Canteens, rice-bowl restaurants and hospital kitchens serve hundreds of bowls of rice an hour. Staff scoop by hand, so portions vary, rice is pressed hard, and wrists tire. They need a countertop rice serving machine that keeps cooked rice hot and moist and drops a loosened portion of set weight into a bowl at the press of a key.

The buyer is a specialist maker of rice machines who sells and services through dealers. Part-time staff clean the machine every night, so refitting must not depend on training, and a dealer must be able to repair it on site. The maker has shops for machining, sheet metal, welding and assembly. It buys castings, forgings, mouldings, pressings, extrusions, springs, surface treatment and electronics from regional suppliers.

| Need | Target or limit |
|---|---|
| Volume | 2,000 a year |
| Works cost | ¥200,000, with tooling spread over five years |
| Supply | 100 V, 50/60 Hz, 440 W; detachable cord, IEC 60320 C14 inlet |
| Room on the counter | 420 mm wide, 700 mm deep with cables |
| Height | 620 mm closed; 1,100 mm open for filling, under a shelf |
| Mass | 36 kg, lifted by two people |
| Rice held | 8 kg, at 65 °C or more in a 20 °C room |
| Portions | 50 to 500 g; 250 g within 6 s and ±10 g |
| Bowls | up to 80 mm high and 180 mm across; 1.5 kg with rice |
| Cleaning | every part that rice travels through comes out by hand, and can't be refitted in the wrong place |
| Safety | IEC 60335-1; drives stop when the filling opening or the outlet is opened |

## Design

**Moving rice without crushing it**

Cooked rice is sticky, bridges over openings and turns to paste under pressure. 8 kg at about 0.65 kg a litre needs over 12 litres. 250 g in 6 s, with time for a slow finish and for the scale to settle, asks for about 80 g/s.

A plain gravity hopper with a gate loses at once: rice bridges, then falls as a lump. So I feed it by screw. One screw with the swept area of two 74 mm ones would be about 103 mm across. Of a 290 mm hopper mouth, it would leave 187 mm to be closed by sloping walls, where rice hangs. Two screws 80 mm apart span 154 mm and leave 136 mm. I take two, of opposite hand.

The screws rise 15° toward the front. Their front end must be high, since chute and bowl lie under it. Level screws at that height would lift the rear by 300 × sin 15° = 78 mm and cost about 1.7 litres over their own width. The slope also keeps condensate at the rear, away from the outlet.

At the front of each screw, one pitch sweeps π/4 × (74² − 18²) × 61 mm³ = 0.25 litre. Two screws at half a turn a second, half full, give 0.12 litre/s, or 80 g/s. A cross roller with 22 paddles, 72 mm over their tips, combs the rice off the screw ends at 300 rpm, so it falls loose.

**Stopping at the right weight**

I could weigh the hopper and watch it get lighter, but that cell would carry the rice and the running drives to resolve 10 g. A 5 kg single-point cell under the tray sees 1.5 kg of bowl and rice plus about 1 kg of tray and carrier. A screw under its free end stops it after 0.4 mm.

Something must cut the stream. One flap across the 126 mm between the pivots would hang to 103 mm above the counter, leaving 39 mm over the tray. Two leaves, each 73 mm long, hang to about 155 mm and leave 90 mm, so 80 mm bowls pass. The leaves close in 0.3 s, in which 24 g would fall at full rate. The screws therefore finish at about a quarter speed, which would make it 6 g, and stand while the leaves move.

**Drives**

- **Screws.** I estimate 200 N of drag, still to be tested. 200 N × 61 mm / 2π = 1.9 N m; at 30 % efficiency that is 6.5 N m for both. Two gearmotors would do it, but the cost aim decides for one and three gears. Its 48 teeth drive 40, so it must give 7.8 N m. A 40 W motor at 3,000 rpm gives 0.127 N m × 120 × 0.7 = 10.7 N m.
- **Screw gears and bearings.** At the 8 N m peak the teeth carry 8 / 0.04 = 200 N, or about 21 MPa at the root of a module 2 tooth 12 mm wide. If the left screw jams alone, both meshes of the right gear carry this. Simply added, they would load its nearer 6901 bearing with about 800 N, against a static rating near 1.4 kN.
- **Roller.** 25 W through 10:1 and an even belt drive gives 0.6 N m, or 17 N at the paddle tips. Whether that combs cold, sticky rice needs a test.
- **Leaves.** 500 g resting on both asks about 0.2 N m; the 8 W gearmotor gives 1 N m. Its 1.3 N m peak is 18 N at a leaf's tip, which shouldn't hurt a finger caught between the tips. Four equal gears turn the leaves opposite ways.
- **Lid.** At an estimated 2.7 kg, with its centre at half its length, it needs 2.7 × 9.81 × 0.25 = 6.6 N m. Two 3.4 N m friction hinges would just hold it anywhere, with little to spare. Worn, they would let it fall on hands in the hopper, so each gives 5 N m: less a quarter, two still hold 7.5 N m. Lifting the front edge takes up to (10 + 6.6) / 0.5 = 33 N.

Both screws and the roller use one design of bearing unit: a slotted stainless stub in two bearings behind a lip seal. That is one housing to machine 6,000 times a year.

**Keeping it hot, and the water out**

The hot surfaces are about 0.5 m². At 8 W/m²K and 65 K they lose 260 W. Two 135 W mats under the well and a 60 W mat in the lid give 330 W. The well's floor is a die-cast aluminium double half pipe, which spreads the heat along the screws. Two low dams in it hold water to keep the rice moist; how well and how long is to be tested. The casting sits in a one-piece PP-GF30 tub with the rim; steam doesn't hydrolyse polypropylene.

The mats must stay dry. A rim under the casting stands on a gasket on the tub's floor and makes a dry room for mats and leads. Should it leak, a weep hose leads the water out under the base. Condensate runs outside that rim to a sump, through a second hose and into a small pan behind the tray.

**What is moulded, what is cut**

At 2,000 a year for five years, a mould of ¥6 million adds ¥600 a machine. That pays for the covers, the tub and all rice parts. The frame is different: forty sets a week of 3 mm galvanised uprights, gear plate and rail are cut by laser and folded, so no press tools are needed and changes are cheap.

Mass settles the covers. 3 mm ABS weighs about 3 kg/m², 1 mm steel nearly 8. Only the side panels are steel, 1 mm 304, because the lifting grips sit in them. Lid, head, lower cover and rear cover are flame-retardant grades. So is the tub's PP-GF30, since a faulty heating mat could set the plain grade alight. The tub's fire test stays open, and the grade's shrinkage, life in steam and safety near food have to be tested.

Rice parts are blue polypropylene, which shows up in white rice. The screws are moulded round 12 mm stainless cores. Their tangs and pilot pins differ left to right, and so do the leaves' shafts, so neither pair can be swapped. Each screw's front end runs in a keyhole of the trough and lifts out once it is drawn 16 mm forward.

**Leads, assembly and service**

Mains enters at the C14 inlet and passes a fuse and a two-pole switch to a terminal block on the gear plate. The lid's cable loops outside at the rear. Two reed switches in series, at lid and outlet, hold the relay that feeds the motor drivers. Five earth leads meet on one stud.

Electrics go on the base plate first, then uprights, shutter case, gear plate and rail. The tub, with its casting already fitted, is lowered between the uprights. The screws' bearing housings centre it before it is screwed tight. Gears, lower cover, scale and head follow, then chute, trough, screws, roller and hopper, then lid and panels. Leaves, outlet plate, drain pan and tray come last. A window in the right upright lets a hand reach the drain hose's lower clip. The rear cover's four screws open the way to gears and terminal block; how a dealer changes a motor or a heating mat on site has still to be worked out.

**Check**

- Supply, 440 W: met. With everything on, heaters and the supply's full output at 88 % efficiency would make 330 + 108 / 0.88 = 453 W. The main board therefore cuts the lid's mat, which has its own relay, whenever a motor runs: 453 − 60 = 393 W. While the motors stand, the heaters' 330 W leave 110 W for the electronics.
- Width: met, 372 mm over grip and drip lip. Depth: met, about 620 mm over the lid's cable.
- Height: met, 555 mm closed and about 1,000 mm open.
- Mass: about 31 kg estimated; to be weighed. Two people then put about 150 N on each grip, and grips and panels need a lifting test.
- Rice held: about 14 litres, or 9 kg, estimated; quantity and 65 °C to be tested, the latter also in steady serving: with the lid's mat off, 270 W face the estimated loss of 260 W.
- Portions, time and ±10 g: to be tested.
- Bowls: met, with 90 mm under the open leaves and about 120 mm from the bowl's centre back to the lower cover; 1.5 kg is within the cell's range.
- Cleaning: met for all parts that rice travels through. The well and the inner lid are wiped in place.
- Safety: the interlock is provided; IEC 60335-1 is to be tested. There is no separate emergency stop button. Between the open leaves a hand can reach the turning roller, 316 − 155 = 161 mm above their tips; a guard against that isn't in the model yet and must be designed before release.
- Cost: not costed, so the ¥200,000 stays open until moulds, bought parts and labour are added up. The single screw motor, shared bearing unit and laser-cut frame serve it.

Two more weak spots remain. The drain pan holds only about 95 ml, so slots in the base plate take an overflow before it reaches the electrics. The floor gasket loses some squeeze between its screws, to about 17 % by my estimate, which is why the weep hose is there. Before release, a day's condensate must be measured to size the pan, and the gasket checked hot for leaks.

design.py (build123d, millimetres) builds the pieces and their assembly, and ends with product, the parts list, where each made piece names the folder of its shop programs. Its other words: bodies: what moves as one, the first standing still; joins: how the copies of a body hold; joints: a tree, each at 0 in the pose drawn; holds_by: the pair that keeps a setting, or hand, or load; stops: copies that meet at the end of a range; couples: gears, screws, belts and cables; cables: drawn only; order: each copy with the way it comes from, and how far; show: about six seconds of the product at work; in_place: wound, tied or threaded where it sits; carries: the load of its use; yearly: how many are made in a year; spec: the ratings, loads, sizes and flows of such a product; drives: what moves each axis; tools: tool points with their payload. Part 1 of 5:

FILE: design.py
"""Rice serving robot: a heated hopper, two feed screws, a combing roller and a two-leaf shutter over a weighing tray."""

from functools import cache
from math import acos, atan2, ceil, copysign, cos, pi, radians, sin, sqrt, tan

from build123d import *


# Body
WALL, THIN_WALL, RIB = 3, 2.5, 1.6
CORNER, THIN_CORNER, ROOT = 1.5, 1.2, 0.8  # radii in a moulding: where two walls meet, and at ribs, bosses and tight places
SHUT_OFF, GATE_ROOM = 4, 0.7  # the angle at which a mould's halves shut, and the room over a gate's scar
HALF_WIDTH, BACK, SKIRT_Z, SEAM_Z, SEAM_GAP = 180, 298, 14, 460, 0.3
PANEL_T, PANEL_FRONT, PANEL_STEP, PANEL_REAR, KNEE_LOW, KNEE_HIGH = 1, -96, 56, 250, 120, 282
CROWN, FRONT_CORNER, REAR_CORNER, LEAN = 700, 52, 30, 0.55  # LEAN: how far the front runs forward for each mm down
GRIP_AT, GRIP_SIZE, GRIP_CUT = (102, 296), (96, 38), (89, 31)
PANEL_FOLD, TONGUE_X, TONGUE_SIZE, TONGUE_L, TONGUE_Z = 15, 170.5, (3.4, 2.4), 5.5, (95, 303)  # tongues on lower cover and head hold each side panel's folded front edge

# Rim and tub
RIM_Z, RIM_FRONT, RIM_BACK, LEDGE_Z = 478, -203, 296, 474
BAND_H, BAND_W, BAND_GAP, BAND_END, BAND_INNER = 4, 9, 12, 272, -185
BAND_PEGS, BAND_PEG_D, STAKE_HEAD = [*((172.7, y) for y in (240, 60, -110)), (22, -193)], 3, (5.2, 1.3)  # heat-staked under the rim
RIM_PINS = [(170, y) for y in (-70, 75, 220)]
TUB_HALF, TUB_FRONT, TUB_REAR, TUB_CORNER, TUB_DRAFT = 151, -162, 266, 25, 1
WELL_HALF, WELL_FLOOR, STEP_HALF, STEP_V, SHOULDER_V, SHOULDER_TOP = 98, -53, 113, 55, 75, (146, 112)
OUTLET_Z, POCKET_X, POCKET_FOOT, POCKET_FLOOR, POCKET_HALF, POCKET_DRAFT = 266, 122, 121.2, 323.5, 44, 0.5
DROP_HALF, DROP_Z, BUSHING_X, BUSHING_Z, BUSHING_HOLE = (117, 108), 410, 98, 425, 12
HEAD_SCREWS = [(side * x, z) for side in (-1, 1) for x, z in ((87, 432), (71, 317))]
KERB_Y, KERB_H, FLOOR_FALL = -83, 2, 1  # behind the chute the floor steps down, and falls to the rear
SUMP, SUMP_Z, DRAIN_AT, HOSE = (86, 94, 201, 232), 192, (90, 208), (8, 11)  # the sump lies under the floor's lowest line
DRAIN_OUT, SPOUT_L, NIPPLE_L, HOSE_GRIP = (DRAIN_AT[0], 116), 16, 17, 1.3  # HOSE_GRIP: how much thicker a spigot is than its hose's bore
WALL_FOAM_T, SIDE_FOAM_AT, REAR_FOAM_Z = 12, (15, 452), 400  # pads on side panels (two layers) and rear rail fill the gap round the tub
LEAD_HOLE_Y, LEAD_HOLE, WEEP_AT, CELL_LEAD_X = -188, 20, (-13, -16.5), -80  # both holes lie under the casting, placed along the feed
WEEP_HOSE, WEEP_BORE, WEEP_SPIGOT, WEEP_OUT, WEEP_GROMMET = (6, 9), 4.5, (9, 24), (WEEP_AT[0], 101), 12  # WEEP_SPIGOT: how far under the floor the hose begins, and the spigot ends

# Lid
LID_Z, LID_TOP, LID_FRONT, LID_CORNER, LID_EDGE, LID_DRAFT = 483, 555, -203, 24, 19, 1.5
BLEND, CROWN_BLEND = 4, 12  # on the creases of the lid's front and the head's cheeks, and round the lid's top
LID_BREAK, LID_SLOPE, LID_SHOULDER, FACET_Z, FACET_LEAN = -113, 28, 42, 497, 0.5
NOSE = [(0, -212), (74, -208), (125, -166)]
LID_CROWN = Plane((0, LID_BREAK, LID_TOP), (1, 0, 0), (0, 0.013, 1))  # the top falls a little to the rear
LID_PANEL, LID_LIP = (-124, 124, 63, 358), (48, 242, 10)
LID_CUT_HALF, LID_CUT_Z, ARCH_Z, ARCH_R, FRAME_BACK = 163, 516, 527, 15, 292
HINGE_X, HINGE_Y, HINGE_Z, LID_OPEN = 155, 283, 503, 92
POST_T, POST_Y, POST_FOOT, POST_SCREWS = 4, (270, 289), 395, [(276, 403), (276, 445)]
HINGE_PIN, HINGE_BARREL, HINGE_LEAF_T, HINGE_SCREWS, HORN_REACH = 6, 34, 2.5, [(128, 263), (143, 263)], 25
ARM_X, ARM_Y, ARM_Z = 163, (-68, 270.5), 495.5
RECESS_Z, PAN_Z, PAN_TOP, PAN_T = 492, 489, 518, 1
PAN_MOUTH, PAN_CORNER, PAN_SLOPE, PAN_FLANGE = (-137, 137, -95, 252), 34, 23, 19
PAN_BEAD = (-94, 94, -18, 182)
PAN_STUDS, LID_EARTH = [(side * 146, y) for side in (-1, 1) for y in (-58, 71, 200)], (30, 261)
PAN_END_STUDS = [(side * x, y) for side in (-1, 1) for x, y in ((55, -104), (70, 261))]
PAN_FIXINGS, PAN_BOSS, PAN_SEAL = [*PAN_STUDS, *PAN_END_STUDS, LID_EARTH], 8, (2.5, 15.5)  # PAN_SEAL: its edges, outward from the inner lid's mouth
PAN_HOLE, FRAME_GATE_Y = 4.2, 31  # PAN_HOLE: wide enough for the frame's shrinkage between the farthest studs
SPONGE_T, SPONGE_SQUEEZE = 3, 1  # closed-cell sheet
LIP_ROOT, LIP_TIP, LIP_SQUEEZE, GASKET_EDGE = (3, 6), (13.6, 15), 1.5, 27  # the lid gasket's edges, outward from the inner lid's mouth
LID_SCREWS, LID_SCREW_Z = [(side * 80, y) for side in (-1, 1) for y in (-118, 275)], 537  # in blind wells beside the inner lid, which the gasket covers
LID_MAGNET, LID_HEATER_T, FOAM_T = (42, -175), 1.5, 10

# Head and key panel; places on the panel are measured from the middle of the row of preset keys
HEAD_FRONT, CHIN, CHIN_LOW, CHIN_FOOT = -214.5, (-270.5, 358), (-268, 328), (-247, 299)
CHEEK_START, CHEEK_ANGLE, CHEEK_FOOT, CHEEK_UNDER, HEAD_EDGE = -155, 24.5, 311, 34, 12
PANEL = Plane((0, -237, 398), (1, 0, 0), (0, -cos(radians(29)), sin(radians(29))))
HEAD_TOP = SEAM_Z - 0.6  # the seam under the rim has room for the gate's scar
PANEL_OUTLINE = [(120, -19, 10), (128, 2, 20), (122, 62, 10)]
CARRIER_T, FILM_T, KEY_RISE, BOARD_T, PANEL_BOARD_DEPTH = 2.5, 0.3, 0.6, 1.6, 12.6
PLUNGER_HOLE, LAMP_WELL = 9.5, 10.3
KEY_PITCH, KEY_SIZE, RESET_KEY, RESET_D, SET_KEY_SIZE = 27.6, (20, 23), (-99, 36), 21, 15
PRESET_KEYS = [((k - 3.5) * KEY_PITCH, 0) for k in range(8)]
SET_KEYS = [(x, y) for x in (78, 98) for y in (26, 45.5)]
KEY_SWITCHES = [(x, y - 1) for x, y in PRESET_KEYS] + [RESET_KEY] + SET_KEYS
DISPLAY_AT, DISPLAY_SIZE = (-15, 36), (50, 19)
STATUS_FIELDS, STATUS_SIZE = [(-67, 28), (-67, 43)], (34, 9)
LAMP_D, MODE_LAMPS, KEY_LAMPS = 4, [(19, y) for y in (26, 36, 46)], [(x, 7.5) for x, _ in PRESET_KEYS]
PANEL_BOARD, PANEL_BOARD_SCREWS = (-111, 111, -8, 53), [(x, 16) for x in (-83, -28, 28, 83)] + [(-46, 48), (48, 47)]
HEAD_BOSSES = [(side * x, z) for side in (-1, 1) for x, z in ((143, 447), (157, 324))]
BRACKET = Plane((0, TUB_FRONT - WALL + (LEDGE_Z - 1) * tan(radians(TUB_DRAFT)), 0), (1, 0, 0), (0, -1, -tan(radians(TUB_DRAFT))))  # the tub's front wall

# Lower cover, base and tray
PILLAR_Y, PILLAR_KNEE, PILLAR_TOP_Y, PILLAR_CORNER, PILLAR_FOOT = 11, 114, -145, 34, 54
BAY_X, BAY_BACK, BAY_ROOF = (-57, 134), 80, (200, 162)
LEDGE_HALF, LEDGE_FRONT, LEDGE_FOOT, OUTLET_HALF, OUTLET_BACK, JAW_FRONT, JAW_FOOT = 124, -187, 261, 106, -83, -160, 212
CEILING = Plane((0, -158, 260.4), (1, 0, 0), (0, sin(radians(3)), cos(radians(3))))  # the top of the outlet's ceiling: it wedges its seal under the tub as the cover slides home
CEILING_SEAL, CEILING_SEAL_W, CEILING_WINDOW = (-93, 93, 0.8, 76.6), 4, (-89.5, 89.5, -155.2, OUTLET_BACK)  # the seal's middle line, on the ceiling
ROCKER_X, ROCKER_Z, ROCKER_CUT = -135, 184, (15, 22)
PAN_BAY, BAY_FIELD = (44, 120, 84, 118, 150), (-52, 2, 68, 124)  # x, x, z, z and rear y of the drain pan's gabled pocket; the sunk field beside it
BASE_Z, BASE_T, BASE_FRONT, BASE_CORNER, SURROUND_TOP, SURROUND_INNER, STRIP_HALF, STRIP_TOP = 15, 2, -238, 56, 42, 140, 49, 38
DECK = BASE_Z + BASE_T
SURROUND_SCREWS = [(160, 35), (160, -90), (148, -190), (75, -219)]
FEET = [(side * x, y) for side in (-1, 1) for x, y in ((105, -180), (146, 262))]
TRAY_HALF, TRAY_FRONT, TRAY_BACK, TRAY_CORNER, TRAY_TOP, TRAY_SKIRT, TRAY_TAB = 168, -229, 1, 52, 64, 50, (104, 44)
DISH_HALF, DISH_BACK, DISH_FLOOR, CROSS_Y, CROSS_ARM = 56, -102, 53, -137, 97
TRAY_WALL_HALF, TRAY_WALL_Y, TRAY_WALL_TOP, TRAY_DRAFT = 163, -12, 101, 3.5
TRAY_PEGS = [(side * 95, y) for side in (-1, 1) for y in (-190, -60)]
CARRIER_HALF, CARRIER_Y, TRAY_RIBS = 151, (-222, -35), ((95, -212, -12), (147, -186, -40))  # the tray bears on the carrier out to its rim
CELL_Y, CELL_SIZE, CELL_HOLES, CELL_SHIM, SCALE_TRAVEL = -135, (30, 130, 22), (15, 106), 3, 0.4  # single-point load cell
CARRIER_Z, CELL_BEAM = DECK + 2 * CELL_SHIM + CELL_SIZE[2], 26

# Rear cover
COVER_SCREWS = [(side * x, z, seat) for side in (-1, 1) for x, z, seat in ((117, 396, 286), (141, 66, 283))]
COVER_BOSS = 8
INLET_X, INLET_Z, TERMINAL_Z, INLET_BAY, INLET_SINK, INLET_CUT = -80, 187, 221, (47, 152, 232), 6, (20, 27.5)  # IEC 60320 C14 cut-out
ROOF_HALF, ROOF_Z = 49, (213, 227, 259)

# Feed: x across, y along the screws to the rear, z square to the trough's rim
FEED_TILT = 15
FEED = Location((0, 235, 247), (-FEED_TILT, 0, 0))
SCREW_X, SCREW_PITCH, SCREW_TURNS, FLIGHT_START, FLIGHT_R, FLIGHT_T, SCREW_CORE = 40, 61, 4.25, -17, (28, 37), (4, 2.4), 18
ROD_D, ROD_KEY, TANG_L, SCREW_ROD, HUB_END = 12, (30, 1.5), 6.5, (2.5, -300.5), -279.5
COUPLINGS, PILOT_PIN = {-1: (8, 8), 1: (6, 9)}, 3.5  # thickness of the tang and bore for the pilot pin, left and right: neither screw enters the other's stub
SADDLE_Y, SADDLE_SIZE, SADDLE_TOP, SADDLE_BORE, SADDLE_THROAT = -298.2, (30, 3.6), 10, 12.5, 8.4  # each screw's front end runs in a keyhole of the trough
GUSSET_TOP, GUSSET_REACH = -8, 26  # a rib in each saddle's lee holds it upright against the rice
NECK_D, NECK, SCREW_DRAW = 8, (-278, -286.5, -291), 16  # only this neck passes the keyhole's throat, once the screw is drawn out of its stub
KEEPER_PLAY, FINGER_GAP, SHAFT_ROOM, COLLAR_Y = 0.5, 1.5, (2.5, 1), (-11.5, -14)  # SHAFT_ROOM: in the roller cover, beside and over the roller's shaft
FINGER_Y, FINGER_SIZE, WEB_T, WEB_ROOM = SCREW_ROD[1] - FINGER_GAP - 1.1, (4, 3.2), 2.2, 3  # the roller cover's fingers stand in the rice, so each is narrow and has a web; WEB_ROOM: round the paddles
WELL_BACK = 6
TROUGH_R, TROUGH_BACK, TROUGH_MOUTH, TROUGH_FLANGE, TROUGH_END, RIB_END, TROUGH_LIP = 38.8, -7, (35, 95), 106, -300, -319, -327
TROUGH_FLARE, TROUGH_TAIL = 3, 3  # hot, the trough grows 2 to the rear from its stops: it has 4 to the stubs, and its rim 3 to the tub
STOP_Y, STOP_SIZE, STOP_X, STOP_PLAY, STOP_GROOVE = 15.5, (10, 13), 105.3, 0.25, 5  # a lug on each side, behind the roller's axis, drops into a groove of guide block or seat
TROUGH_FEET, FLANGE_GAP = (-40, -165, -280), 2.5  # FLANGE_GAP: the lower flange ends before the upper begins, so the mould shuts on a slope between them
COVER_HALF, COVER_WINDOW, COVER_STEP, COVER_EAR, COVER_POST, COVER_POST_SIZE = 96, 42, (-333, 49), (100, -371, -349), (90.3, -319), (2.8, 18)
HEATER_R, HEATER_WALL, HEATER_TOP, HEATER_FLANGE, HEATER_END, HEATER_APRON = 44.5, 3.5, 40, 95.5, -292, -58.3
HEATER_RIM, GASKET_W, GASKET_T, GASKET_SQUEEZE = (-83, 83, -255, -8), 6, 3, 0.7  # the middle line of the rim that shuts the heating mats off from the well
HEATER_BOSSES = [(side * 73.5, -22 - 74 * k) for side in (-1, 1) for k in range(4)] + [(0, -22), (0, -244)]
HEATER_EARTH, HEATER_SEAL, HEATER_SEAL_Y = (-220, -40), (88.5, 92, 98.1), (-287.3, 3)  # HEATER_SEAL: x of its upper leg's edge, its lower leg's, and its back
FLOOR_RIB, BACKING, BACKING_WINDOWS = (2.2, 1.5), (-87, 87, -258, -3), [(-56, 56, *y) for y in ((-220, -177), (-161, -105), (-87, -42))]
MAT_T, MAT_Y, MAT_SQUEEZE = 1.5, (-248, -16), 0.2
CLAMP_T, CLAMP_ARC, CLAMP_LAND, CLAMP_TABS, CLAMP_TAB, CLAMP_HOLE_X = 1, 30, 2.5, (-59, -133, -207), (37.5, 12), 33.5  # a rolled plate under each mat; x from its screw's axis
HOPPER_TOP, HOPPER_MOUTH, HOPPER_FLANGE, HOPPER_THROAT = 480, (-145, 145, -94, 258), (-156, 156, -164, 272), (83, 48)
ROLLER_Y, ROLLER_Z, ROLLER_R, ROLLER_HALF, ROLLER_END = -92, 352, 36, 76, 120.5
ROLLER_IN_FEED = (FEED.inverse() * Pos(0, ROLLER_Y, ROLLER_Z)).position
HOOD_R, HOPPER_RIB_X = 44, 72
GUIDE_SIZE, GUIDE_BORE, GUIDE_RECESS, GUIDE_SCREWS = (84, 54, 20), (10, 4), (26, 9.2), [(y, z) for y in (-33, 33) for z in (-17, 15)]

# Shutter
LEAF_X, LEAF_Z, LEAF_TIP_Z, LEAF_Y, LEAF_HUB, LEAF_OPEN = 63, 229, 192, (-161.5, -89), 15, 60
PIP, PIP_PITCH, PIP_ROWS = (2.4, 0.4), (5.6, 4.8), (10, 13)  # the pips that keep rice from sticking to the leaves
PLATE_Y, PLATE_HALF, PLATE_TOP, PLATE_CORNER_Z, PLATE_TIP_Z, PLATE_RIB_X, VISOR = -165, 103, 259, 198, 172, 52, (57, 20)
EAR_X, BARB, EAR_Z, EAR_END, CATCH_AT, OUTLET_MAGNET = 123.8, 2.3, (214, 252), -129, (-141, 232), (114, 243)
CATCH_SIZE, MAGNET_CAP, REED_OFFSET = (7, 6), (9, 1), 8  # a reed switch lies beside its magnet's axis, where the field runs along it
REED_SIZE, REED_LUG_T, REED_HOLES, LID_REED = (23, 9, 6), 1.5, 30, (LID_MAGNET[0] + REED_OFFSET, LID_MAGNET[1] - 4)
REED_SCREWS, REED_Z = [(LID_REED[0] + side * REED_HOLES / 2, LID_REED[1]) for side in (-1, 1)], RIM_Z - WALL - REED_SIZE[2]
CHUTE_HALF, CHUTE_Y, CHUTE_THROAT = 86, (-152, -88), (55, 241)
SHUTTER_MODULE, SHUTTER_TEETH, SHUTTER_SHAFT, SHUTTER_FLAT = 1.5, 28, 8, 3
SHUTTER_X = [(k - 1.5) * SHUTTER_MODULE * SHUTTER_TEETH for k in range(4)]
CASE_Y, CASE_Z, CASE_SCREW_BACK, CASE_SCREW_Z, GEAR_SEAT = (-80, -55), (218, 250), 14, (226, 242), (4, 24)
CASE_POSTS, CASE_POST_D = [(side * 104, z) for side in (-1, 1) for z in (225, 243)], 4.2  # these alone carry the rear case plate, and set its distance
SENSOR_R, MAGNET_ANGLE, SENSOR_LEAD = 12, 60, 14  # a Hall switch trips 17 degrees before the magnet is under it, so each stands beyond its end of the stroke
CLIP_GROOVE, NOSE_FLAT, NOSE_END = (5, 5.1, 0.75), -9, -28
NOSES = {-1: (9, 7), 1: (10, 6)}  # diameter and flats, left and right: neither leaf goes on the other's shaft

# Drive units, measured along the stub from the feed's origin
FRAME_T, UPRIGHT_X = 3, 125
HEAD_D, HEAD_Y, SEAL_D, STUB_D, STUB_END, KEY = 24, (-3, 5.5), 15, 12, 46.5, (4, 4, 10)  # key to DIN 6885
BEARING_D, BEARING_W, BEARING_Y, SPIGOT_D, HOUSING_FLANGE, HOUSING_END, HOUSING_PCD = 24, 6, (12, 26), 30, (52, 12, 17.5), 34, 42  # bearing 6901
O_RING, O_RING_Y, O_RING_GROOVE, O_RING_LEAD_IN = (27.5, 1.5), 7.6, (27.8, 2), 31.2  # squeezed by a fifth
HOUSING_PILOT, HOUSING_FLOAT = (31.5, 9.5), 0.75  # the gear plate centres the screws' housings, and these the tub; the roller's housing floats on its upright, centred by the tub
WHEEL_Y, WHEEL_W, MODULE, SCREW_TEETH, MOTOR_TEETH = 35, 12, 2, 40, 48
GEAR_BACKLASH, HUB_KEYWAY, STUB_THREAD, BEARING_FIT = 0.15, 1.8, (10, 14), 0.01
MOTOR_DROP = MODULE * (SCREW_TEETH + MOTOR_TEETH) / 2
MOTOR_SQUARE, MOTOR_OFFSET, MOTOR_PCD, MOTOR_FACE = 80, 15, 94, 9
BELT_PITCH, PULLEY_TEETH, BELT_W, BELT_CENTRES, BELT_ANGLE, BELT_TAKE_UP = 5, 24, 9, 300, 42, 4
PULLEY_R = BELT_PITCH * PULLEY_TEETH / 2 / pi
ROLLER_MOTOR_Y, ROLLER_MOTOR_Z = ROLLER_Y + BELT_CENTRES * cos(radians(BELT_ANGLE)), ROLLER_Z - BELT_CENTRES * sin(radians(BELT_ANGLE))
GUARD_WALL, GUARD_PLAY, GUARD_LUG, GUARD_STUDS = 1.5, (1.5, 1.2), 2, [(-92, 0), (92, 0), (-20, -110)]  # play: round the teeth, and behind the gears
TUB_SCREWS, GEAR_PLATE_SCREWS = [(-28, 29), (28, 29)], [(-2, v) for v in (20, -60, -135)]

# Frame and electrics
UPRIGHT_FRONT, UPRIGHT_BACK, FOOT_SCREWS, SIDE_SCREWS = 90, 283, [(142, y) for y in (106, 165, 224)], [(169, y) for y in (82, 153, 224)]
UPRIGHT_POST, RAIL_Z, RAIL_SCREWS = (256, 384), (256, 456), [(side * 110, z) for side in (-1, 1) for z in (268, 375)]
TOE_FRONT, TOE_TOP = -185, CARRIER_Z - 1.5  # each upright runs forward to the front foot, and stops the tray when someone leans on its edge
GRIP_POSTS, GRIP_DEPTH, GROMMET_AT, GROMMET_HOLE, SWITCH_RELIEF = [(GRIP_AT[0] + side * 30, GRIP_AT[1]) for side in (-1, 1)], 17, (235, 70), 30, (-30, 202)
HAND_WINDOW = (128, 180, 86, 146)  # in the right upright: the drain hose is put on its nipple and clipped through it
STAY_SCREWS, STAY_FEET = [(-30, 55), (100, 55)], [(-30, 99), (100, 99)]
SUPPLY_AT, SUPPLY_SCREWS = (-70, 178), [(-70, 139), (-70, 217)]
MAIN_BOARD_AT, MAIN_BOARD, STANDOFF_L = (52, 172), (130, 110), 12
MAIN_BOARD_SCREWS = [(x, y) for x in (-60, 60) for y in (-50, 50)]
FILTER_AT, RELAYS_AT, FUSE_AT, MODULE_HOLES, EARTH_AT = (-88, 266), [(-18, 262), (48, 262)], (-22, 284), 48, (104, 268)
FUSE_Z, TONGUE_T, EARTH_TURNS = 11, 0.8, {"inlet": 150, "terminal": 95, "supply": 255, "casting": 200, "lid": 310}  # the ring tongues on the earth stud, from the lowest
BLOCK_AT, BLOCK_SIZE, BLOCK_STUDS, BLOCK_PITCH = (-71, -105), (64, 20, 18), 74, 9  # terminal block on the gear plate
CLIPS_AT, CLIP_HOLE, CLIP_REACH = [(262, 250), (255, 175)], 4.8, 8.5  # cable clips on the left upright
MAIN_PLUGS = {"load cell": (-44, -47), "panel": (-21, -47), "shut sensor": (2, -47), "open sensor": (16, -47), "lid reed": (30, -47), "outlet reed": (42, -47),
              "supply": (-46, 46), "well relay": (-30, 47), "lid relay": (-18, 47), "well thermistor": (-6, 47), "lid thermistor": (6, 47), "pulses": (20, 47),
              "screw motor": (57, 28), "roller motor": (57, 3), "shutter motor": (57, -22)}
BUZZER_AT, PANEL_PLUG = (-22, 2), (60, 30)
SHUTTER_MOTOR, SHUTTER_MOTOR_PCD, BUSH_WALL = (36, 60), 28, 1
SHAFT_END_HOLE = 9.5  # in the front case plate: the shutter motor's shaft ends free in it, and the gear's hub can't pass
CASE_COVER_SCREWS, PAN_SIZE = [(-93, 238), (93, 238)], (70, 80, 22)

# Holes
M3, M4, M5, M6 = 3, 4, 5, 6
CLEAR = {M3: 3.4, M4: 4.5, M5: 5.5, M6: 6.6}
PILOT, SMALL_PILOT, BOSS_D, CLINCH = 3.4, 2.4, 8.4, 5.4  # CLINCH: the hole for a self-clinching nut M4
SIDES = (-1, 1)
HOLLOW, PROUD = 1, -1


def profile(*corners):
    """A face through the corners (a, b) or (a, b, radius)."""
    points, marks = [Vector(*c[:2]) for c in corners], []
    for k, (corner, point) in enumerate(zip(corners, points)):
        back, ahead = (points[k - 1] - point).normalized(), (points[(k + 1) % len(points)] - point).normalized()
        if len(corner) < 3 or corner[2] <= 0:
            marks.append([point])
            continue
        half, r = radians(back.get_angle(ahead)) / 2, corner[2]
        marks.append([point + back * r / tan(half), point + (back + ahead).normalized() * (r / sin(half) - r), point + ahead * r / tan(half)])
    edges = []
    for mark, following in zip(marks, marks[1:] + marks[:1]):
        if len(mark) == 3:
            edges.append(Edge.make_three_point_arc(*mark))
        if (following[0] - mark[-1]).length > 1e-6:
            edges.append(Edge.make_line(mark[-1], following[0]))
    return Face(Wire(edges))


def both_sides(*corners):
    """The corners of a right half, followed by those of its mirror image."""
    return [*corners, *((-c[0], *c[1:]) for c in reversed(corners) if c[0])]


def grown(corners, by):
    """Anticlockwise corners, with every side moved outward."""
    points, moved = [Vector(*c[:2]) for c in corners], []
    for k, (corner, point) in enumerate(zip(corners, points)):
        a, b = (point - points[k - 1]).normalized(), (points[(k + 1) % len(points)] - point).normalized()
        place = point + Vector(a.Y + b.Y, -a.X - b.X) * by / (1 + a.dot(b))
        radius = len(corner) > 2 and corner[2] and max(corner[2] + (by if a.cross(b).Z > 0 else -by), 0.3)
        moved.append((place.X, place.Y, radius))
    return moved


def oblong(x0, x1, y0, y1, r=0):
    return [(x0, y0, r), (x1, y0, r), (x1, y1, r), (x0, y1, r)]


def centred(at, size, r=0):
    return oblong(at[0] - size[0] / 2, at[0] + size[0] / 2, at[1] - size[1] / 2, at[1] + size[1] / 2, r)


def crowned(half, front, r_front, rear, r_rear, inset=0):
    """A plan with a crowned front and round corners."""
    middle = Vector(0, front + CROWN)
    centre = Vector(half - r_front, middle.Y - sqrt((CROWN - r_front) ** 2 - (half - r_front) ** 2))
    ray, r, x, y, small = (centre - middle).normalized(), r_front - inset, half - inset, rear - inset, r_rear - inset
    right = [Edge.make_three_point_arc(centre + ray * r, centre + (ray + Vector(1, 0)).normalized() * r, (x, centre.Y)), Edge.make_line((x, centre.Y), (x, y - max(small, 0)))]
    if small > 0:
        right.append(Edge.make_three_point_arc((x, y - small), (x - small * (1 - sqrt(0.5)), y - small * (1 - sqrt(0.5))), (x - small, y)))
    a, b = right[0].position_at(0), right[-1].position_at(1)
    return Face(Wire([Edge.make_three_point_arc((-a.X, a.Y), (0, front + inset), a), *right, Edge.make_line(b, (-b.X, b.Y)), *(e.mirror(Plane.YZ) for e in reversed(right))]))


def lofted(*sections, on=Plane.XY):
    """A ruled solid through (face, height) pairs."""
    return Solid.make_loft([on.offset(height) * face.outer_wire() for face, height in sections], ruled=True)


def pad(corners, start, end, draft=0, on=Plane.XY):
    """The outline extruded from start to end, narrowing by the draft angle."""
    if not draft:
        return Solid.extrude(on.offset(start) * profile(*corners), on.z_dir * (end - start))
    return lofted((profile(*corners), start), (profile(*grown(corners, -abs(end - start) * tan(radians(draft)))), end), on=on)


def block(x0, x1, y0, y1, z0, z1):
    return Solid.make_box(abs(x1 - x0), abs(y1 - y0), abs(z1 - z0), Plane((min(x0, x1), min(y0, y1), min(z0, z1))))


def peg(at, d, start, end, draft=0, on=Plane.XY):
    """A round boss or hole from start to end, narrowing by the draft angle."""
    seat, length = Plane(on.from_local_coords((*at, start)), on.x_dir, on.z_dir * (1 if end > start else -1)), abs(end - start)
    return Solid.make_cone(d / 2, d / 2 - length * tan(radians(draft)), length, seat) if draft else Solid.make_cylinder(d / 2, length, seat)


def ridge(corners, width, root, crest, draft, on=Plane.XY):
    """A closed rib along an outline, narrowing from its root to its crest."""
    return pad(grown(corners, width / 2), root, crest, draft, on) - pad(grown(corners, -width / 2), root, crest, -draft, on)


def drawn_forward(on, corners, depth):
    """An outline sunk into a leaning face, with walls that open toward the front."""
    near, far = (on.offset(-depth) * profile(*grown(corners, extra)).outer_wire() for extra in (0, 1.2))
    return Solid.make_loft([near, Pos(0, -40) * far], ruled=True)


def turned(*corners):
    """A (radius, height) profile revolved about Z."""
    return Solid.revolve(Plane.XZ * profile(*corners), 360, Axis.Z)


def cut(*tools):
    add(list(tools), mode=Mode.SUBTRACT)


def trim(point, normal, inset=0):
    """Takes off all that lies beyond a plane."""
    split(bisect_by=Plane(Vector(point) - Vector(normal).normalized() * inset, z_dir=normal), keep=Keep.BOTTOM)


def creases(part, kind=0, angle=15):
    """The edges at which two faces meet at more than the angle: all of them, or only the hollow or the proud ones."""
    normals = {}
    for face in part.faces():
        for edge in face.edges():
            normals.setdefault(edge, []).append(face.normal_at(edge @ 0.5))
    return [edge for edge, (a, *b) in normals.items() if b and a.get_angle(b[0]) > angle and (not kind or kind * a.cross(edge % 0.5).dot(b[0]) > 0)]


def flange(corner, out, up, width, height, t):
    """Folds a flange at a sheet's edge, inside radius t, with a relief at each end. corner: the middle of the sharp outer edge."""
    on, r = Plane(corner, out, Vector(out).cross(Vector(up))), 2 * t
    cut(pad(oblong(-r, t, -t, r), -width / 2, width / 2, on=on), *(pad(oblong(-r - t / 2, t, -0.1, t + 0.1), side * width / 2, side * (width / 2 + t), on=on) for side in SIDES))
    add(pad([(-r, 0), (0, 0, r), (0, height), (-t, height), (-t, t, t), (-r, t)], -width / 2, width / 2, on=on))


def gear_outline(module, teeth, backlash):
    """Involute teeth, 20 degrees; one tooth points along X."""
    pitch, angle = module * teeth / 2, radians(20)
    base, root, tip = pitch * cos(angle), pitch - 1.25 * module, pitch + module
    half = lambda r: (pi * module / 2 - backlash) / 2 / pitch + tan(angle) - angle - tan(acos(min(base / r, 1))) + acos(min(base / r, 1))
    polar = lambda r, a: Vector(r * cos(a), r * sin(a))
    radii, edges = [root + (tip - root) * k / 6 for k in range(7)], []
    for k in range(teeth):
        mid, step = 2 * pi * k / teeth, 2 * pi / teeth
        edges += [Edge.make_spline([polar(r, mid - half(r)) for r in radii]),
                  Edge.make_three_point_arc(polar(tip, mid - half(tip)), polar(tip, mid), polar(tip, mid + half(tip))),
                  Edge.make_spline([polar(r, mid + half(r)) for r in reversed(radii)]),
                  Edge.make_three_point_arc(polar(root, mid + half(root)), polar(root, mid + step / 2), polar(root, mid + step - half(root)))]
    return Face(Wire(edges))


def bolt_circle(at, d, count, first):
    return [(at[0] + d / 2 * cos(radians(first + 360 * k / count)), at[1] + d / 2 * sin(radians(first + 360 * k / count))) for k in range(count)]


def from_feed(y, z):
    """A point of the feed's middle plane, as (y, z) of the product."""
    point = (FEED * Pos(0, y, z)).position
    return point.Y, point.Z


def in_feed(x, y, z):
    return (FEED * Pos(x, y, z)).position


def drilled(moulding, holes):
    """A moulding with the holes that lie across its mould's pull: place, direction, diameter, depth, and a countersink's diameter."""
    with BuildPart() as part:
        add(moulding)
        for at, along, d, depth, *sink in holes:
            on = Plane(at, z_dir=along)
            cut(peg((0, 0), d, -0.5, depth, on=on), *(peg((0, 0), mouth + 1, -0.5, 1, 45, on=on) for mouth in sink))
    return part.part


X, Y, Z = Vector(1, 0, 0), Vector(0, 1, 0), Vector(0, 0, 1)
ALONG, ACROSS = Plane(FEED).y_dir, Plane(FEED).z_dir  # rearward along the screws, and square to them
SIDE = Plane.YZ  # (y, z), heights along +x
FRONT = Plane.XZ  # (x, z), heights along -y


# ---------------------------------------------------------------- lid

def nose_plan(inset):
    return grown([(0, NOSE[0][1], 500), (*NOSE[1], 10), NOSE[2], (NOSE[2][0], -100), (-NOSE[2][0], -100), (-NOSE[2][0], NOSE[2][1]), (-NOSE[1][0], NOSE[1][1], 10)], -inset)


@cache
def lid_body(inset=0):
    """The lid's outside, or the room inside it."""
    foot, lean = LID_Z - inset, tan(radians(LID_DRAFT))
    plan = lambda z, shift=0: (Pos(0, shift) * crowned(HALF_WIDTH + 0.8, LID_FRONT, FRONT_CORNER, 400, 0, inset + (min(z, FACET_Z) - LID_Z) * lean), z)
    with BuildPart() as front:  # the steep facet round the front corners, and the grip
        add(lofted(plan(foot - 1), plan(FACET_Z), plan(LID_TOP + 5, (LID_TOP + 5 - FACET_Z) * FACET_LEAN)))
        add(pad(nose_plan(inset), foot - 1, LID_TOP + 5, LID_DRAFT))
    with BuildPart() as brow:  # the slope, with its full shoulders
        crest = [(-240, 380), (330, 380), (330, LID_TOP + 2 + (330 - LID_BREAK) * 0.15), (LID_BREAK, LID_TOP + 2, 90), (-240, LID_TOP + 2 - (LID_BREAK + 240) * tan(radians(LID_SLOPE)))]
        add(pad(grown(crest, -inset), -200, 200, on=SIDE))
        for side in SIDES:
            trim((side * (HALF_WIDTH + 0.3), 0, LID_Z), (side, 0, lean), inset)
        fillet([e for e in brow.edges() if e.bounding_box().min.Z > 400 and abs(e.center().X) > 100], LID_SHOULDER - inset)
    with BuildPart() as lid:
        add(pad(grown([(-HALF_WIDTH, -230), (HALF_WIDTH, -230), (HALF_WIDTH, RIM_BACK, LID_CORNER), (-HALF_WIDTH, RIM_BACK, LID_CORNER)], -inset + inset * lean), foot, LID_TOP + 5, LID_DRAFT))
        trim(LID_CROWN.origin, LID_CROWN.z_dir, inset)
        fillet([e for e in lid.edges() if e.bounding_box().min.Z > FACET_Z and e.center().Y > -220], LID_EDGE - inset)
        add(brow.part, mode=Mode.INTERSECT)
        add(front.part, mode=Mode.INTERSECT)
    return lid.part


def arch(r, foot):
    spring, lean = ARCH_Z - 7, tan(radians(SHUT_OFF))
    return both_sides((r + (spring - foot) * lean, foot), (r - (r - 1) * lean, spring + r - 1, r - 1))


def lid_openings():
    """The cut across the lid's back, and the arch round its cable."""
    return [pad([(-LID_CUT_HALF - 3, LID_Z - 5), (LID_CUT_HALF + 3, LID_Z - 5), (LID_CUT_HALF, LID_CUT_Z, 2), (-LID_CUT_HALF, LID_CUT_Z, 2)], -278, -330, on=FRONT),
            pad(arch(ARCH_R + 4, LID_Z), -289, -330, on=FRONT)]


def steam_gaps():
    """Shallow grooves in the frame's underside, which run on through the shell's edge."""
    gaps = [((174.5, y), (16, length)) for y, length in ((-25, 95), (88, 98), (202, 98))] + [((122, -185), (4, 22)), ((173, -141), (20, 4))]
    return [pad(centred((side * x, y), size, 1.5), LID_Z - 0.1, LID_Z + 0.8, 20) for side in SIDES for (x, y), size in gaps]


def frame_gate_room():
    return pad(centred((HALF_WIDTH - WALL - 1, FRAME_GATE_Y), (2 * (1 + GATE_ROOM), 14), 0.5), LID_Z - 0.1, LID_Z + 3.5, 2)


def make_lid_shell():
    rear, ahead, reach = LID_LIP[1], LID_LIP[0], HALF_WIDTH + LID_LIP[2]
    with BuildPart() as lid:
        add(lid_body())
        fillet([e for e in creases(lid.part) if e.center().Y > -120 and e.center().Z > LID_TOP - 25], CROWN_BLEND)
        fillet([e for e in creases(lid.part) if e.center().Y < -150 and e.center().Z > LID_Z + 1], BLEND)
        add(pad([(178, ahead - 5), (reach, ahead + 14, 12), (reach, rear - 14, 12), (178, rear + 5)], LID_Z, LID_Z + WALL, 2))  # drip lip
        fillet([e for e in creases(lid.part, HOLLOW) if abs(e.center().Z - LID_Z - WALL) < 0.1], CORNER)
        add(pad(arch(ARCH_R + 7, LID_CUT_Z), -287, -301, on=FRONT))
        with BuildPart(mode=Mode.SUBTRACT) as room:
            add(lid_body(WALL))
            fillet([e for e in creases(room.part, PROUD, 25) if e.center().Z > LID_Z + 1], CORNER)
            cut(pad(grown(oblong(*LID_PANEL, 14), 1), 0.1 - WALL, -1 - WALL, 65, on=LID_CROWN))
        cut(*lid_openings(), *steam_gaps(), frame_gate_room())
        cut(pad(oblong(*LID_PANEL, 14), 0.1, -1, 65, on=LID_CROWN))
        with BuildPart(mode=Mode.ADD):
            add([peg(at, 6, LID_SCREW_Z, LID_TOP, -0.5) for at in LID_SCREWS])
            add(lid_body(WALL - 0.5), mode=Mode.INTERSECT)
            cut(*(peg(at, SMALL_PILOT + 0.1, LID_SCREW_Z, LID_TOP, 0.5) for at in LID_SCREWS))
    return lid.part


def pan_plan(by):
    return grown(oblong(*PAN_MOUTH, PAN_CORNER), by)


def lid_recess(by):
    return grown([(0, -166, 500), (166, -147, 70), (166, 281, 56), (-166, 281, 56), (-166, -147, 70)], by)


def frame_notches():
    """The slots for the hinge posts, and the steam gaps."""
    return [pad(centred((side * HINGE_X, 286), (POST_T + 4.4, 34)), LID_Z - 1, HINGE_Z + 7.5, 3) for side in SIDES] + steam_gaps()


def screw_wells(by=0):
    """The rooms in which the shell's screws lie; grown by the wall, the wells' outside."""
    return [peg(at, 7.6 + 2 * by, RECESS_Z + (1 if by else -1), LID_SCREW_Z - 2 + by, 1) for at in LID_SCREWS]


def lid_frame_moulding():
    top = LID_Z + THIN_WALL
    with BuildPart() as frame:
        add(lid_body(WALL + 0.1))
        add(block(-200, 200, -230, FRAME_BACK, LID_Z, top), mode=Mode.INTERSECT)
        add(pad(lid_recess(THIN_WALL), top, RECESS_Z + THIN_WALL, 3))
        add(pad(oblong(-55, 55, -149, -118, 8), RECESS_Z + 1, RECESS_Z + 12, 15))
        with BuildPart(mode=Mode.ADD):
            add([pad(outline, -FRAME_BACK + 3, -FRAME_BACK, on=FRONT) for outline in (both_sides((LID_CUT_HALF, top), (LID_CUT_HALF - 1, LID_CUT_Z - SEAM_GAP)), arch(ARCH_R + 3.6, LID_CUT_Z - 2))])
            trim((0, FRAME_BACK, top), (0, 1, 0.01))
            trim((0, FRAME_BACK - 2.8, top), (0, -1, 0.01))
        add(pad(centred(LID_MAGNET, (22, 16), 3), LID_Z, LID_Z - 3, 15))
        with BuildPart(mode=Mode.ADD):  # a bead runs along the front of the recess, and fades at its sides
            add(ridge(lid_recess(1.7), 2.8, LID_Z + 0.5, LID_Z - 1.6, 15))
            trim((0, -166, LID_Z - 1.4), (0, 0.017, -1))
        cut(pad(lid_recess(0), LID_Z - 0.1, RECESS_Z, 3), pad(oblong(-52, 52, -146, -121, 5), RECESS_Z - 1, RECESS_Z + 9.5, 15))  # finger pocket
        fillet([e for e in creases(frame.part, HOLLOW, 50) if e.center().Z > top - 0.1 and e.length > WALL], THIN_CORNER)
        add([peg(at, d, RECESS_Z + 1, z, 1) for at in PAN_FIXINGS for d, z in ((PAN_BOSS, PAN_Z + PAN_T), (11, ARM_Z))])
        cut(pad(pan_plan(2), LID_Z, RECESS_Z + 4), *(peg(at, PAN_HOLE, LID_Z, 500) for at in PAN_FIXINGS))
        cut(peg(LID_MAGNET, 10.1, top + 1, LID_Z - 1.5), *(pad(centred((LID_MAGNET[0] + side * 8, LID_MAGNET[1]), (2.6, 10), 1), top + 1, LID_Z - 0.8, 3) for side in SIDES))
        add(screw_wells(2))
        cut(*frame_notches(), *screw_wells(), *(peg(at, CLEAR[M3], RECESS_Z, LID_TOP) for at in LID_SCREWS))
    return frame.part


LID_FRAME_HOLES = [((0, FRAME_BACK, ARCH_Z), -Y, BUSHING_HOLE, 8)]


def make_lid_frame():
    return drilled(lid_frame_moulding(), LID_FRAME_HOLES)


def pan_form(by):
    """The inner lid's lower face (by = 0) or upper face (by = its thickness), with all that lies below."""
    shift = by * tan(atan2(PAN_TOP - PAN_Z, PAN_SLOPE) / 2)
    with BuildPart() as form:
        add(block(-175, 175, -135, 290, PAN_Z - 15, PAN_Z + by))
        add(lofted((profile(*pan_plan(shift)), PAN_Z + by), (profile(*pan_plan(shift - PAN_SLOPE)), PAN_TOP + by)))
        fillet(form.edges().group_by(Axis.Z)[-1], 8 + by)
        fillet([e for e in form.edges() if abs(e.center().Z - PAN_Z - by) < 0.01 and abs(e.center().X) < 150 and -110 < e.center().Y < 270], 4 - by)
        bead = lambda width, z: (profile(*grown(oblong(*PAN_BEAD, 25), width)), z + by)
        edge = by * 0.2
        cut(lofted(bead(5 - edge, PAN_TOP + 0.2), bead(1.5 - edge, PAN_TOP - 1.3)) - lofted(bead(-5 + edge, PAN_TOP + 0.2), bead(-1.5 + edge, PAN_TOP - 1.3)))
    return form.part


def make_inner_lid():
    with BuildPart() as pan:
        add(pan_form(PAN_T))
        cut(pan_form(0))
        add(pad(pan_plan(PAN_FLANGE), PAN_Z - 1, PAN_TOP + 5), mode=Mode.INTERSECT)
        cut(*(peg(at, M3, PAN_Z - 1, PAN_Z + 2) for at in PAN_FIXINGS))
    return pan.part

def make_inner_lid_seal():  # it shuts the lid's cavity, also while the gasket is off
    with BuildPart() as seal:
        with BuildSketch():
            add(profile(*pan_plan(PAN_SEAL[1])))
            add(profile(*pan_plan(PAN_SEAL[0])), mode=Mode.SUBTRACT)
            with Locations(*PAN_FIXINGS):
                Circle(PAN_BOSS / 2, mode=Mode.SUBTRACT)
        extrude(amount=SPONGE_T, dir=(0, 0, 1))
    return seal.part


def make_lid_gasket():
    """It is stretched over the inner lid's edge, and peeled off from the finger pocket for washing."""
    solid = lambda near, far, z0, z1: lofted((profile(*pan_plan(near)), z0), (profile(*pan_plan(far)), z1))
    ring = lambda inner, z0, z1: solid(GASKET_EDGE, GASKET_EDGE, z0, z1) - solid(inner, inner, z0, z1)
    root, tip = PAN_Z - 3, HOPPER_TOP - LIP_SQUEEZE
    with BuildPart() as gasket:
        add(ring(LIP_ROOT[0], root, PAN_Z))
        add(ring(PAN_FLANGE, PAN_Z, PAN_Z + PAN_T))
        add(ring(PAN_FLANGE - 3, PAN_Z + PAN_T, RECESS_Z + 0.3))  # its back presses on the frame
        add(solid(LIP_ROOT[1], LIP_TIP[1], root, tip) - solid(LIP_ROOT[0], LIP_TIP[0], root, tip))  # the lip leans 53 degrees, so it slides outward on the hopper's flange and bends
    return gasket.part


def lid_arm(side):
    """A steel angle that takes the hinge's moment to three of the inner lid's studs."""
    t, (near, far), outer, end = FRAME_T, ARM_Y, side * ARM_X, HINGE_Y + 5.5
    with BuildPart() as arm:
        add(pad([(near, ARM_Z), (end, ARM_Z, 3), (end, ARM_Z + 25, 5), (far - 20, ARM_Z + 25, 20), (near, ARM_Z + 16, 3)], outer, outer - side * t, on=SIDE))
        flange((outer, (near + far) / 2, ARM_Z), (0, 0, -1), (-side, 0, 0), far - near, 42, t)
        cut(pad([(side * 138, near - 5), (side * 138, far - 35), (side * 115, far - 12), (side * 115, near - 5)], ARM_Z - 1, ARM_Z + t + 1))
        cut(peg((HINGE_Y, HINGE_Z), HINGE_PIN + 0.1, outer + side, outer - side * (t + 1), on=SIDE))
        cut(*(peg(at, CLEAR[M3], ARM_Z - 1, ARM_Z + t + 1) for at in PAN_STUDS if at[0] * side > 0))
        cut(*(peg((side * x, y), M3, ARM_Z - 1, ARM_Z + t + 1) for x, y in HINGE_SCREWS))
    return arm.part


def make_left_arm():
    return lid_arm(-1)


def make_right_arm():
    return lid_arm(1)


def make_lid_insulation():
    with BuildPart() as foam:
        add(pad(oblong(-125, 125, -70, 235, 15), 0, FOAM_T))
        cut(pad(oblong(-25, 25, 140, 260, 5), -1, FOAM_T + 1))
    return foam.part


def make_hinge_foot():
    with BuildPart() as foot:
        add(pad(oblong(-13, 11, -12, 12, 3), 0, 3))
        cut(pad(centred((0, 0), (POST_T, POST_Y[1] - POST_Y[0] - 0.4)), -1, 4))
    return foot.part


# ---------------------------------------------------------------- head

@cache
def scoop(by):
    """The hollow in the right cheek."""
    with BuildPart() as hollow:
        add(block(120, 200, -290, -120, 310, 475))
        for point, normal in (((154, -205, 444), (-1, 0.05, 0.09)), ((178, -154, 400), (-0.62, 0.78, 0)), ((156, -190, 443), (-0.28, 0.03, 0.96)), ((149, -215, 367), (-0.66, 0.03, -0.75))):
            trim(point, normal, -by)
        fillet([e for e in hollow.edges() if e.center().X < 199 and e.center().Y > -289], 10 + by)
    return hollow.part


def panel_outline(by=0):
    return grown(both_sides(*PANEL_OUTLINE), by)


def panel_recess(by, depth):
    return drawn_forward(PANEL, panel_outline(by), depth)


def head_notches():
    """Room for the lower cover's ledge and pillars."""
    return [pad(both_sides((LEDGE_HALF + 0.4, LEDGE_FRONT - 0.5, 1), (LEDGE_HALF + 3, 0)), 270, 300), pad(oblong(-176, 176, PILLAR_TOP_Y + 4, 0, PILLAR_CORNER - 4), 270, 295)]


@cache
def head_body(inset=0):
    """The head's outside, or the room inside it."""
    spine, cheek, under = Axis((0, HEAD_FRONT + CROWN, 0), (0, 0, 1)), radians(CHEEK_ANGLE), radians(CHEEK_UNDER)
    foot = tuple(a + 2.2 * (b - a) for a, b in zip(CHIN_LOW, CHIN_FOOT))
    side_view = grown([(HEAD_FRONT + 20 * LEAN, SEAM_Z + 20), CHIN, CHIN_LOW, foot, (0, foot[1]), (0, SEAM_Z + 20)], -inset)
    rim = lambda z: (Pos(0, -(SEAM_Z - z) * (LEAN + 0.3)) * crowned(HALF_WIDTH + 0.8, HEAD_FRONT - 1, FRONT_CORNER, 120, 0, inset * 1.15), z)
    with BuildPart() as head:
        add(Solid.revolve(SIDE * profile(*side_view), 44, spine).rotate(spine, -22))
        for side in SIDES:
            trim((side * HALF_WIDTH, PANEL_FRONT, 0), (side, -0.01, 0), inset)
            trim((side * HALF_WIDTH, CHEEK_START, 0), (side * cos(cheek), -sin(cheek), 0), inset)
            trim((side * HALF_WIDTH, CHEEK_START, CHEEK_FOOT), (side * cos(cheek) * cos(under), -sin(cheek) * cos(under), -sin(under)), inset)
        trim((0, -40, 0), (0, 1, 0))
        trim((0, 0, SEAM_Z + 10), (0, 0, 1))
        trim((0, 0, 272), (0, 0, -1))
        fillet([e for e in head.edges() if e.center().Y < -41 and 273 < e.center().Z < SEAM_Z + 9], HEAD_EDGE - inset)
        trim((0, PILLAR_TOP_Y, KNEE_HIGH), (0, KNEE_HIGH - CHIN_FOOT[1], CHIN_FOOT[0] - PILLAR_TOP_Y), inset)
        trim((0, PILLAR_TOP_Y, KNEE_HIGH + SEAM_GAP - inset), (0, 0, -1))
        add(lofted(rim(SEAM_Z + 5), rim(270)), mode=Mode.INTERSECT)
        cut(scoop(inset), scoop(inset).mirror(SIDE))
    return head.part


def tongue_ribs(y, z):
    """A rib inside each side wall, running forward from its edge."""
    return [pad(oblong(*sorted((side * (TONGUE_X - TONGUE_SIZE[0] / 2 - 0.5), side * 185)), z - TONGUE_SIZE[1] / 2, z + TONGUE_SIZE[1] / 2), SEAM_GAP - y, 90 - y, -0.5, on=FRONT) for side in SIDES]


def tongues(y, z):
    return [pad(centred((side * TONGUE_X, z), TONGUE_SIZE), SEAM_GAP - y, -y - TONGUE_L, 3, on=FRONT) for side in SIDES]


def make_head():
    with BuildPart() as head:
        add(head_body())
        fillet([e for e in creases(head.part) if e.center().Y < -150 and 340 < e.center().Z < 450], BLEND)
        with BuildPart(mode=Mode.SUBTRACT) as room:
            add(head_body(WALL))
            cut(panel_recess(WALL, CARRIER_T + FILM_T + THIN_WALL))
            fillet([e for e in creases(room.part, PROUD, 35) if e.center().Y < -150 and KNEE_HIGH + 4 < e.center().Z < SEAM_Z], CORNER)
        with BuildPart(mode=Mode.ADD):
            add([peg(at, BOSS_D, 160, 250, -0.5, on=FRONT) for at in HEAD_BOSSES])
            trim(BRACKET.origin, -BRACKET.z_dir, BASE_T)
            add(head_body(WALL / 2), mode=Mode.INTERSECT)
        fillet([e for e in creases(head.part, HOLLOW, 20) if any((Vector(e.center().X, e.center().Z) - at).length < BOSS_D for at in HEAD_BOSSES)], ROOT)
        cut(*(peg(at, PILOT + 0.15, 160, floor, 0.5, on=FRONT) for at, floor in zip(HEAD_BOSSES, 2 * (203, 197))))
        with BuildPart(mode=Mode.SUBTRACT) as recess:
            add(panel_recess(0, CARRIER_T + FILM_T))
            fillet(recess.faces().sort_by(Axis(PANEL.origin, PANEL.z_dir))[0].edges(), ROOT)
        cut(Solid.extrude(PANEL * profile(*panel_outline(-5.5)), (0, 25, 0)))
        trim((0, PANEL_FRONT - SEAM_GAP, 0), (0, 1, 0))
        trim((0, 0, HEAD_TOP), (0, 0, 1))
        cut(*head_notches())
        add([rib & head_body(WALL / 2) for rib in tongue_ribs(PANEL_FRONT, TONGUE_Z[1])])
        fillet([e for e in creases(head.part, HOLLOW, 20) if abs(e.center().Z - TONGUE_Z[1]) < WALL and abs(e.center().X) > LEDGE_HALF], ROOT)
        add(tongues(PANEL_FRONT, TONGUE_Z[1]))
    return head.part


def lamp_wells(by, start):
    """The windows of lamps and status fields; grown by a wall, the shafts that keep each one's light from its neighbours."""
    shapes = [*(peg(at, LAMP_D + 2 * by, start, -LAMP_WELL, 0.5) for at in MODE_LAMPS + KEY_LAMPS)]
    return shapes + [pad(grown(centred(at, STATUS_SIZE, STATUS_SIZE[1] / 2 - 0.1), by), start, -LAMP_WELL, 0.5) for at in STATUS_FIELDS]


def make_panel_carrier():
    with BuildPart() as carrier:
        add(pad(panel_outline(-1.7), 0, -CARRIER_T))
        add([peg(at, 6, -CARRIER_T, -PANEL_BOARD_DEPTH, 1) for at in PANEL_BOARD_SCREWS])
        add(lamp_wells(1.2, -CARRIER_T))
        cut(*(peg(at, SMALL_PILOT, -PANEL_BOARD_DEPTH, -1.8, 0.5) for at in PANEL_BOARD_SCREWS), *(peg(at, PLUNGER_HOLE, 1, -CARRIER_T) for at in KEY_SWITCHES))
        cut(*lamp_wells(0, 0), pad(centred(DISPLAY_AT, DISPLAY_SIZE, 1), 1, -CARRIER_T))
    return carrier.part


KEYS = [*((at, KEY_SIZE, KEY_SIZE[0] / 2 - 0.5) for at in PRESET_KEYS), (RESET_KEY, (RESET_D, RESET_D), RESET_D / 2 - 0.5), *((at, (SET_KEY_SIZE, SET_KEY_SIZE), 2.5) for at in SET_KEYS)]


def film_outline():
    return profile(*panel_outline(-1.7))


def film_form(level):
    """All that lies under the film's back (level 0) or under its face."""
    with BuildPart() as form:
        add(pad(panel_outline(8), -10, level))
        add([pad(grown(centred(*key), KEY_RISE), level, level + KEY_RISE, 45) for key in KEYS])
    return form.part


def make_key_film():
    """One closed, clear sheet with embossed keys, bonded all round them."""
    with BuildPart() as film:
        add(film_form(FILM_T))
        cut(film_form(0))
        extrude(Pos(0, 0, -1) * film_outline(), amount=3, dir=(0, 0, 1), mode=Mode.INTERSECT)
    return film.part


# ---------------------------------------------------------------- lower cover, rear cover and side panels

PILLAR_RUN = (PILLAR_Y - PILLAR_TOP_Y) / (KNEE_HIGH - PILLAR_KNEE)
ROCKER = Plane((ROCKER_X, PILLAR_Y - (ROCKER_Z - PILLAR_KNEE) * PILLAR_RUN, ROCKER_Z), (1, 0, 0), (0, -1, -PILLAR_RUN))


def pillar_plan(inset, rear=340):
    taper = (rear - PANEL_STEP) * 0.01
    return grown([(-HALF_WIDTH + 0.45, PILLAR_Y, PILLAR_CORNER), (HALF_WIDTH - 0.45, PILLAR_Y, PILLAR_CORNER), (HALF_WIDTH + taper, rear), (-HALF_WIDTH - taper, rear)], -inset)


def ceiling_top(y):
    return CEILING.origin.Z - (y - CEILING.origin.Y) * CEILING.z_dir.Y / CEILING.z_dir.Z


@cache
def lower_body(inset=0):
    """The lower cover's outside, or the room inside it, running on to the rear."""
    knee, plan = PILLAR_KNEE + inset * 0.39, profile(*pillar_plan(inset))
    x0, x1, z0, z1, deep = PAN_BAY
    lintel = PLATE_Y + THIN_WALL + 0.3
    outlet = lambda y: (profile(*grown(oblong(-(x := OUTLET_HALF + (OUTLET_BACK - y) * 0.011), x, 170, ceiling_top(y) - WALL, 3), inset)), -y)
    with BuildPart() as body:
        add(lofted((plan, DECK - 5), (plan, knee), (Pos(0, -(KNEE_HIGH + 20 - knee) * PILLAR_RUN) * plan, KNEE_HIGH + 20)))
        trim((0, 0, KNEE_HIGH + inset), (0, 0, 1))
        add(pad(grown(oblong(-LEDGE_HALF - 0.3, LEDGE_HALF + 0.3, JAW_FOOT, LEDGE_FOOT + 12, 5), -inset), 70, -JAW_FRONT - inset, 0.6, on=FRONT))
        if not inset:
            fillet([e for e in creases(body.part, HOLLOW) if e.center().Z > JAW_FOOT - 1], CORNER)
        with BuildPart(mode=Mode.ADD):
            add(pad(grown(oblong(-LEDGE_HALF, LEDGE_HALF, LEDGE_FOOT, 320, 6), -inset), 100, -LEDGE_FRONT - inset, 0.6, on=FRONT))
            trim((0, LEDGE_FRONT, LEDGE_FOOT + 7), (0, -0.35, -1), inset)
            trim((0, PILLAR_TOP_Y, KNEE_HIGH + 3 + inset), (0, 0.17, 1))
        with BuildPart(mode=Mode.SUBTRACT):
            add(pad(grown(oblong(*BAY_X, -20, 230, 6), inset), -BAY_BACK - inset, 200, -0.6, on=FRONT))
            trim((0, OUTLET_BACK, BAY_ROOF[0]), (0, BAY_ROOF[0] - BAY_ROOF[1], BAY_BACK - OUTLET_BACK), -inset)
            add(pad(grown([(x0, z0, 4), (x1, z0, 4), (x1, z1, 4), ((x0 + x1) / 2, z1 + 7, 30), (x0, z1, 4)], inset), -deep - inset, -BAY_BACK + 5, -1, on=FRONT))
            add(pad(grown(oblong(-48, 64, 134, 158, 5), inset), -BAY_BACK - 4 - inset, -BAY_BACK + 5, -10, on=FRONT))
        add(pad(grown([(-175, 265.6), (lintel, PLATE_TOP + 0.4), (lintel, 250), (-150, 250), (-150, 275), (-175, 275)], -inset), inset - PLATE_HALF, PLATE_HALF - inset, on=SIDE))  # the lintel behind the outlet plate
        cut(lofted(outlet(OUTLET_BACK + inset), outlet(JAW_FRONT - 6), on=FRONT))
        cut(drawn_forward(ROCKER, grown(centred((0, 1), (28, 38), 3), inset), 2 + inset))
    return body.part


def side_outline(gap=0):
    return [(PANEL_STEP - gap, SKIRT_Z), (PANEL_REAR + gap, SKIRT_Z), (PANEL_REAR + gap, SEAM_Z), (PANEL_FRONT - gap, SEAM_Z), (PANEL_FRONT - gap, KNEE_HIGH - gap / 2), (PANEL_STEP - gap, KNEE_LOW - gap / 2)]


def outlet_window():
    """The chute hangs through the outlet's ceiling."""
    return pad(oblong(*CEILING_WINDOW, 6), LEDGE_FOOT - 12, LEDGE_FOOT + 3)


def drain_bore():
    return peg(DRAIN_OUT, 6, -PAN_BAY[4] - WALL - NIPPLE_L, SPOUT_L - PAN_BAY[4], -1, on=FRONT)


def panel_rooms():
    return [pad(side_outline(SEAM_GAP), side * 170, side * 210, on=SIDE) for side in SIDES]


def catch_hole(side):
    """The window in which an ear of the outlet plate catches, drawn on outward."""
    return pad(centred(CATCH_AT, CATCH_SIZE, 0.5), side * (LEDGE_HALF - 5), side * 210, -0.5, on=SIDE)
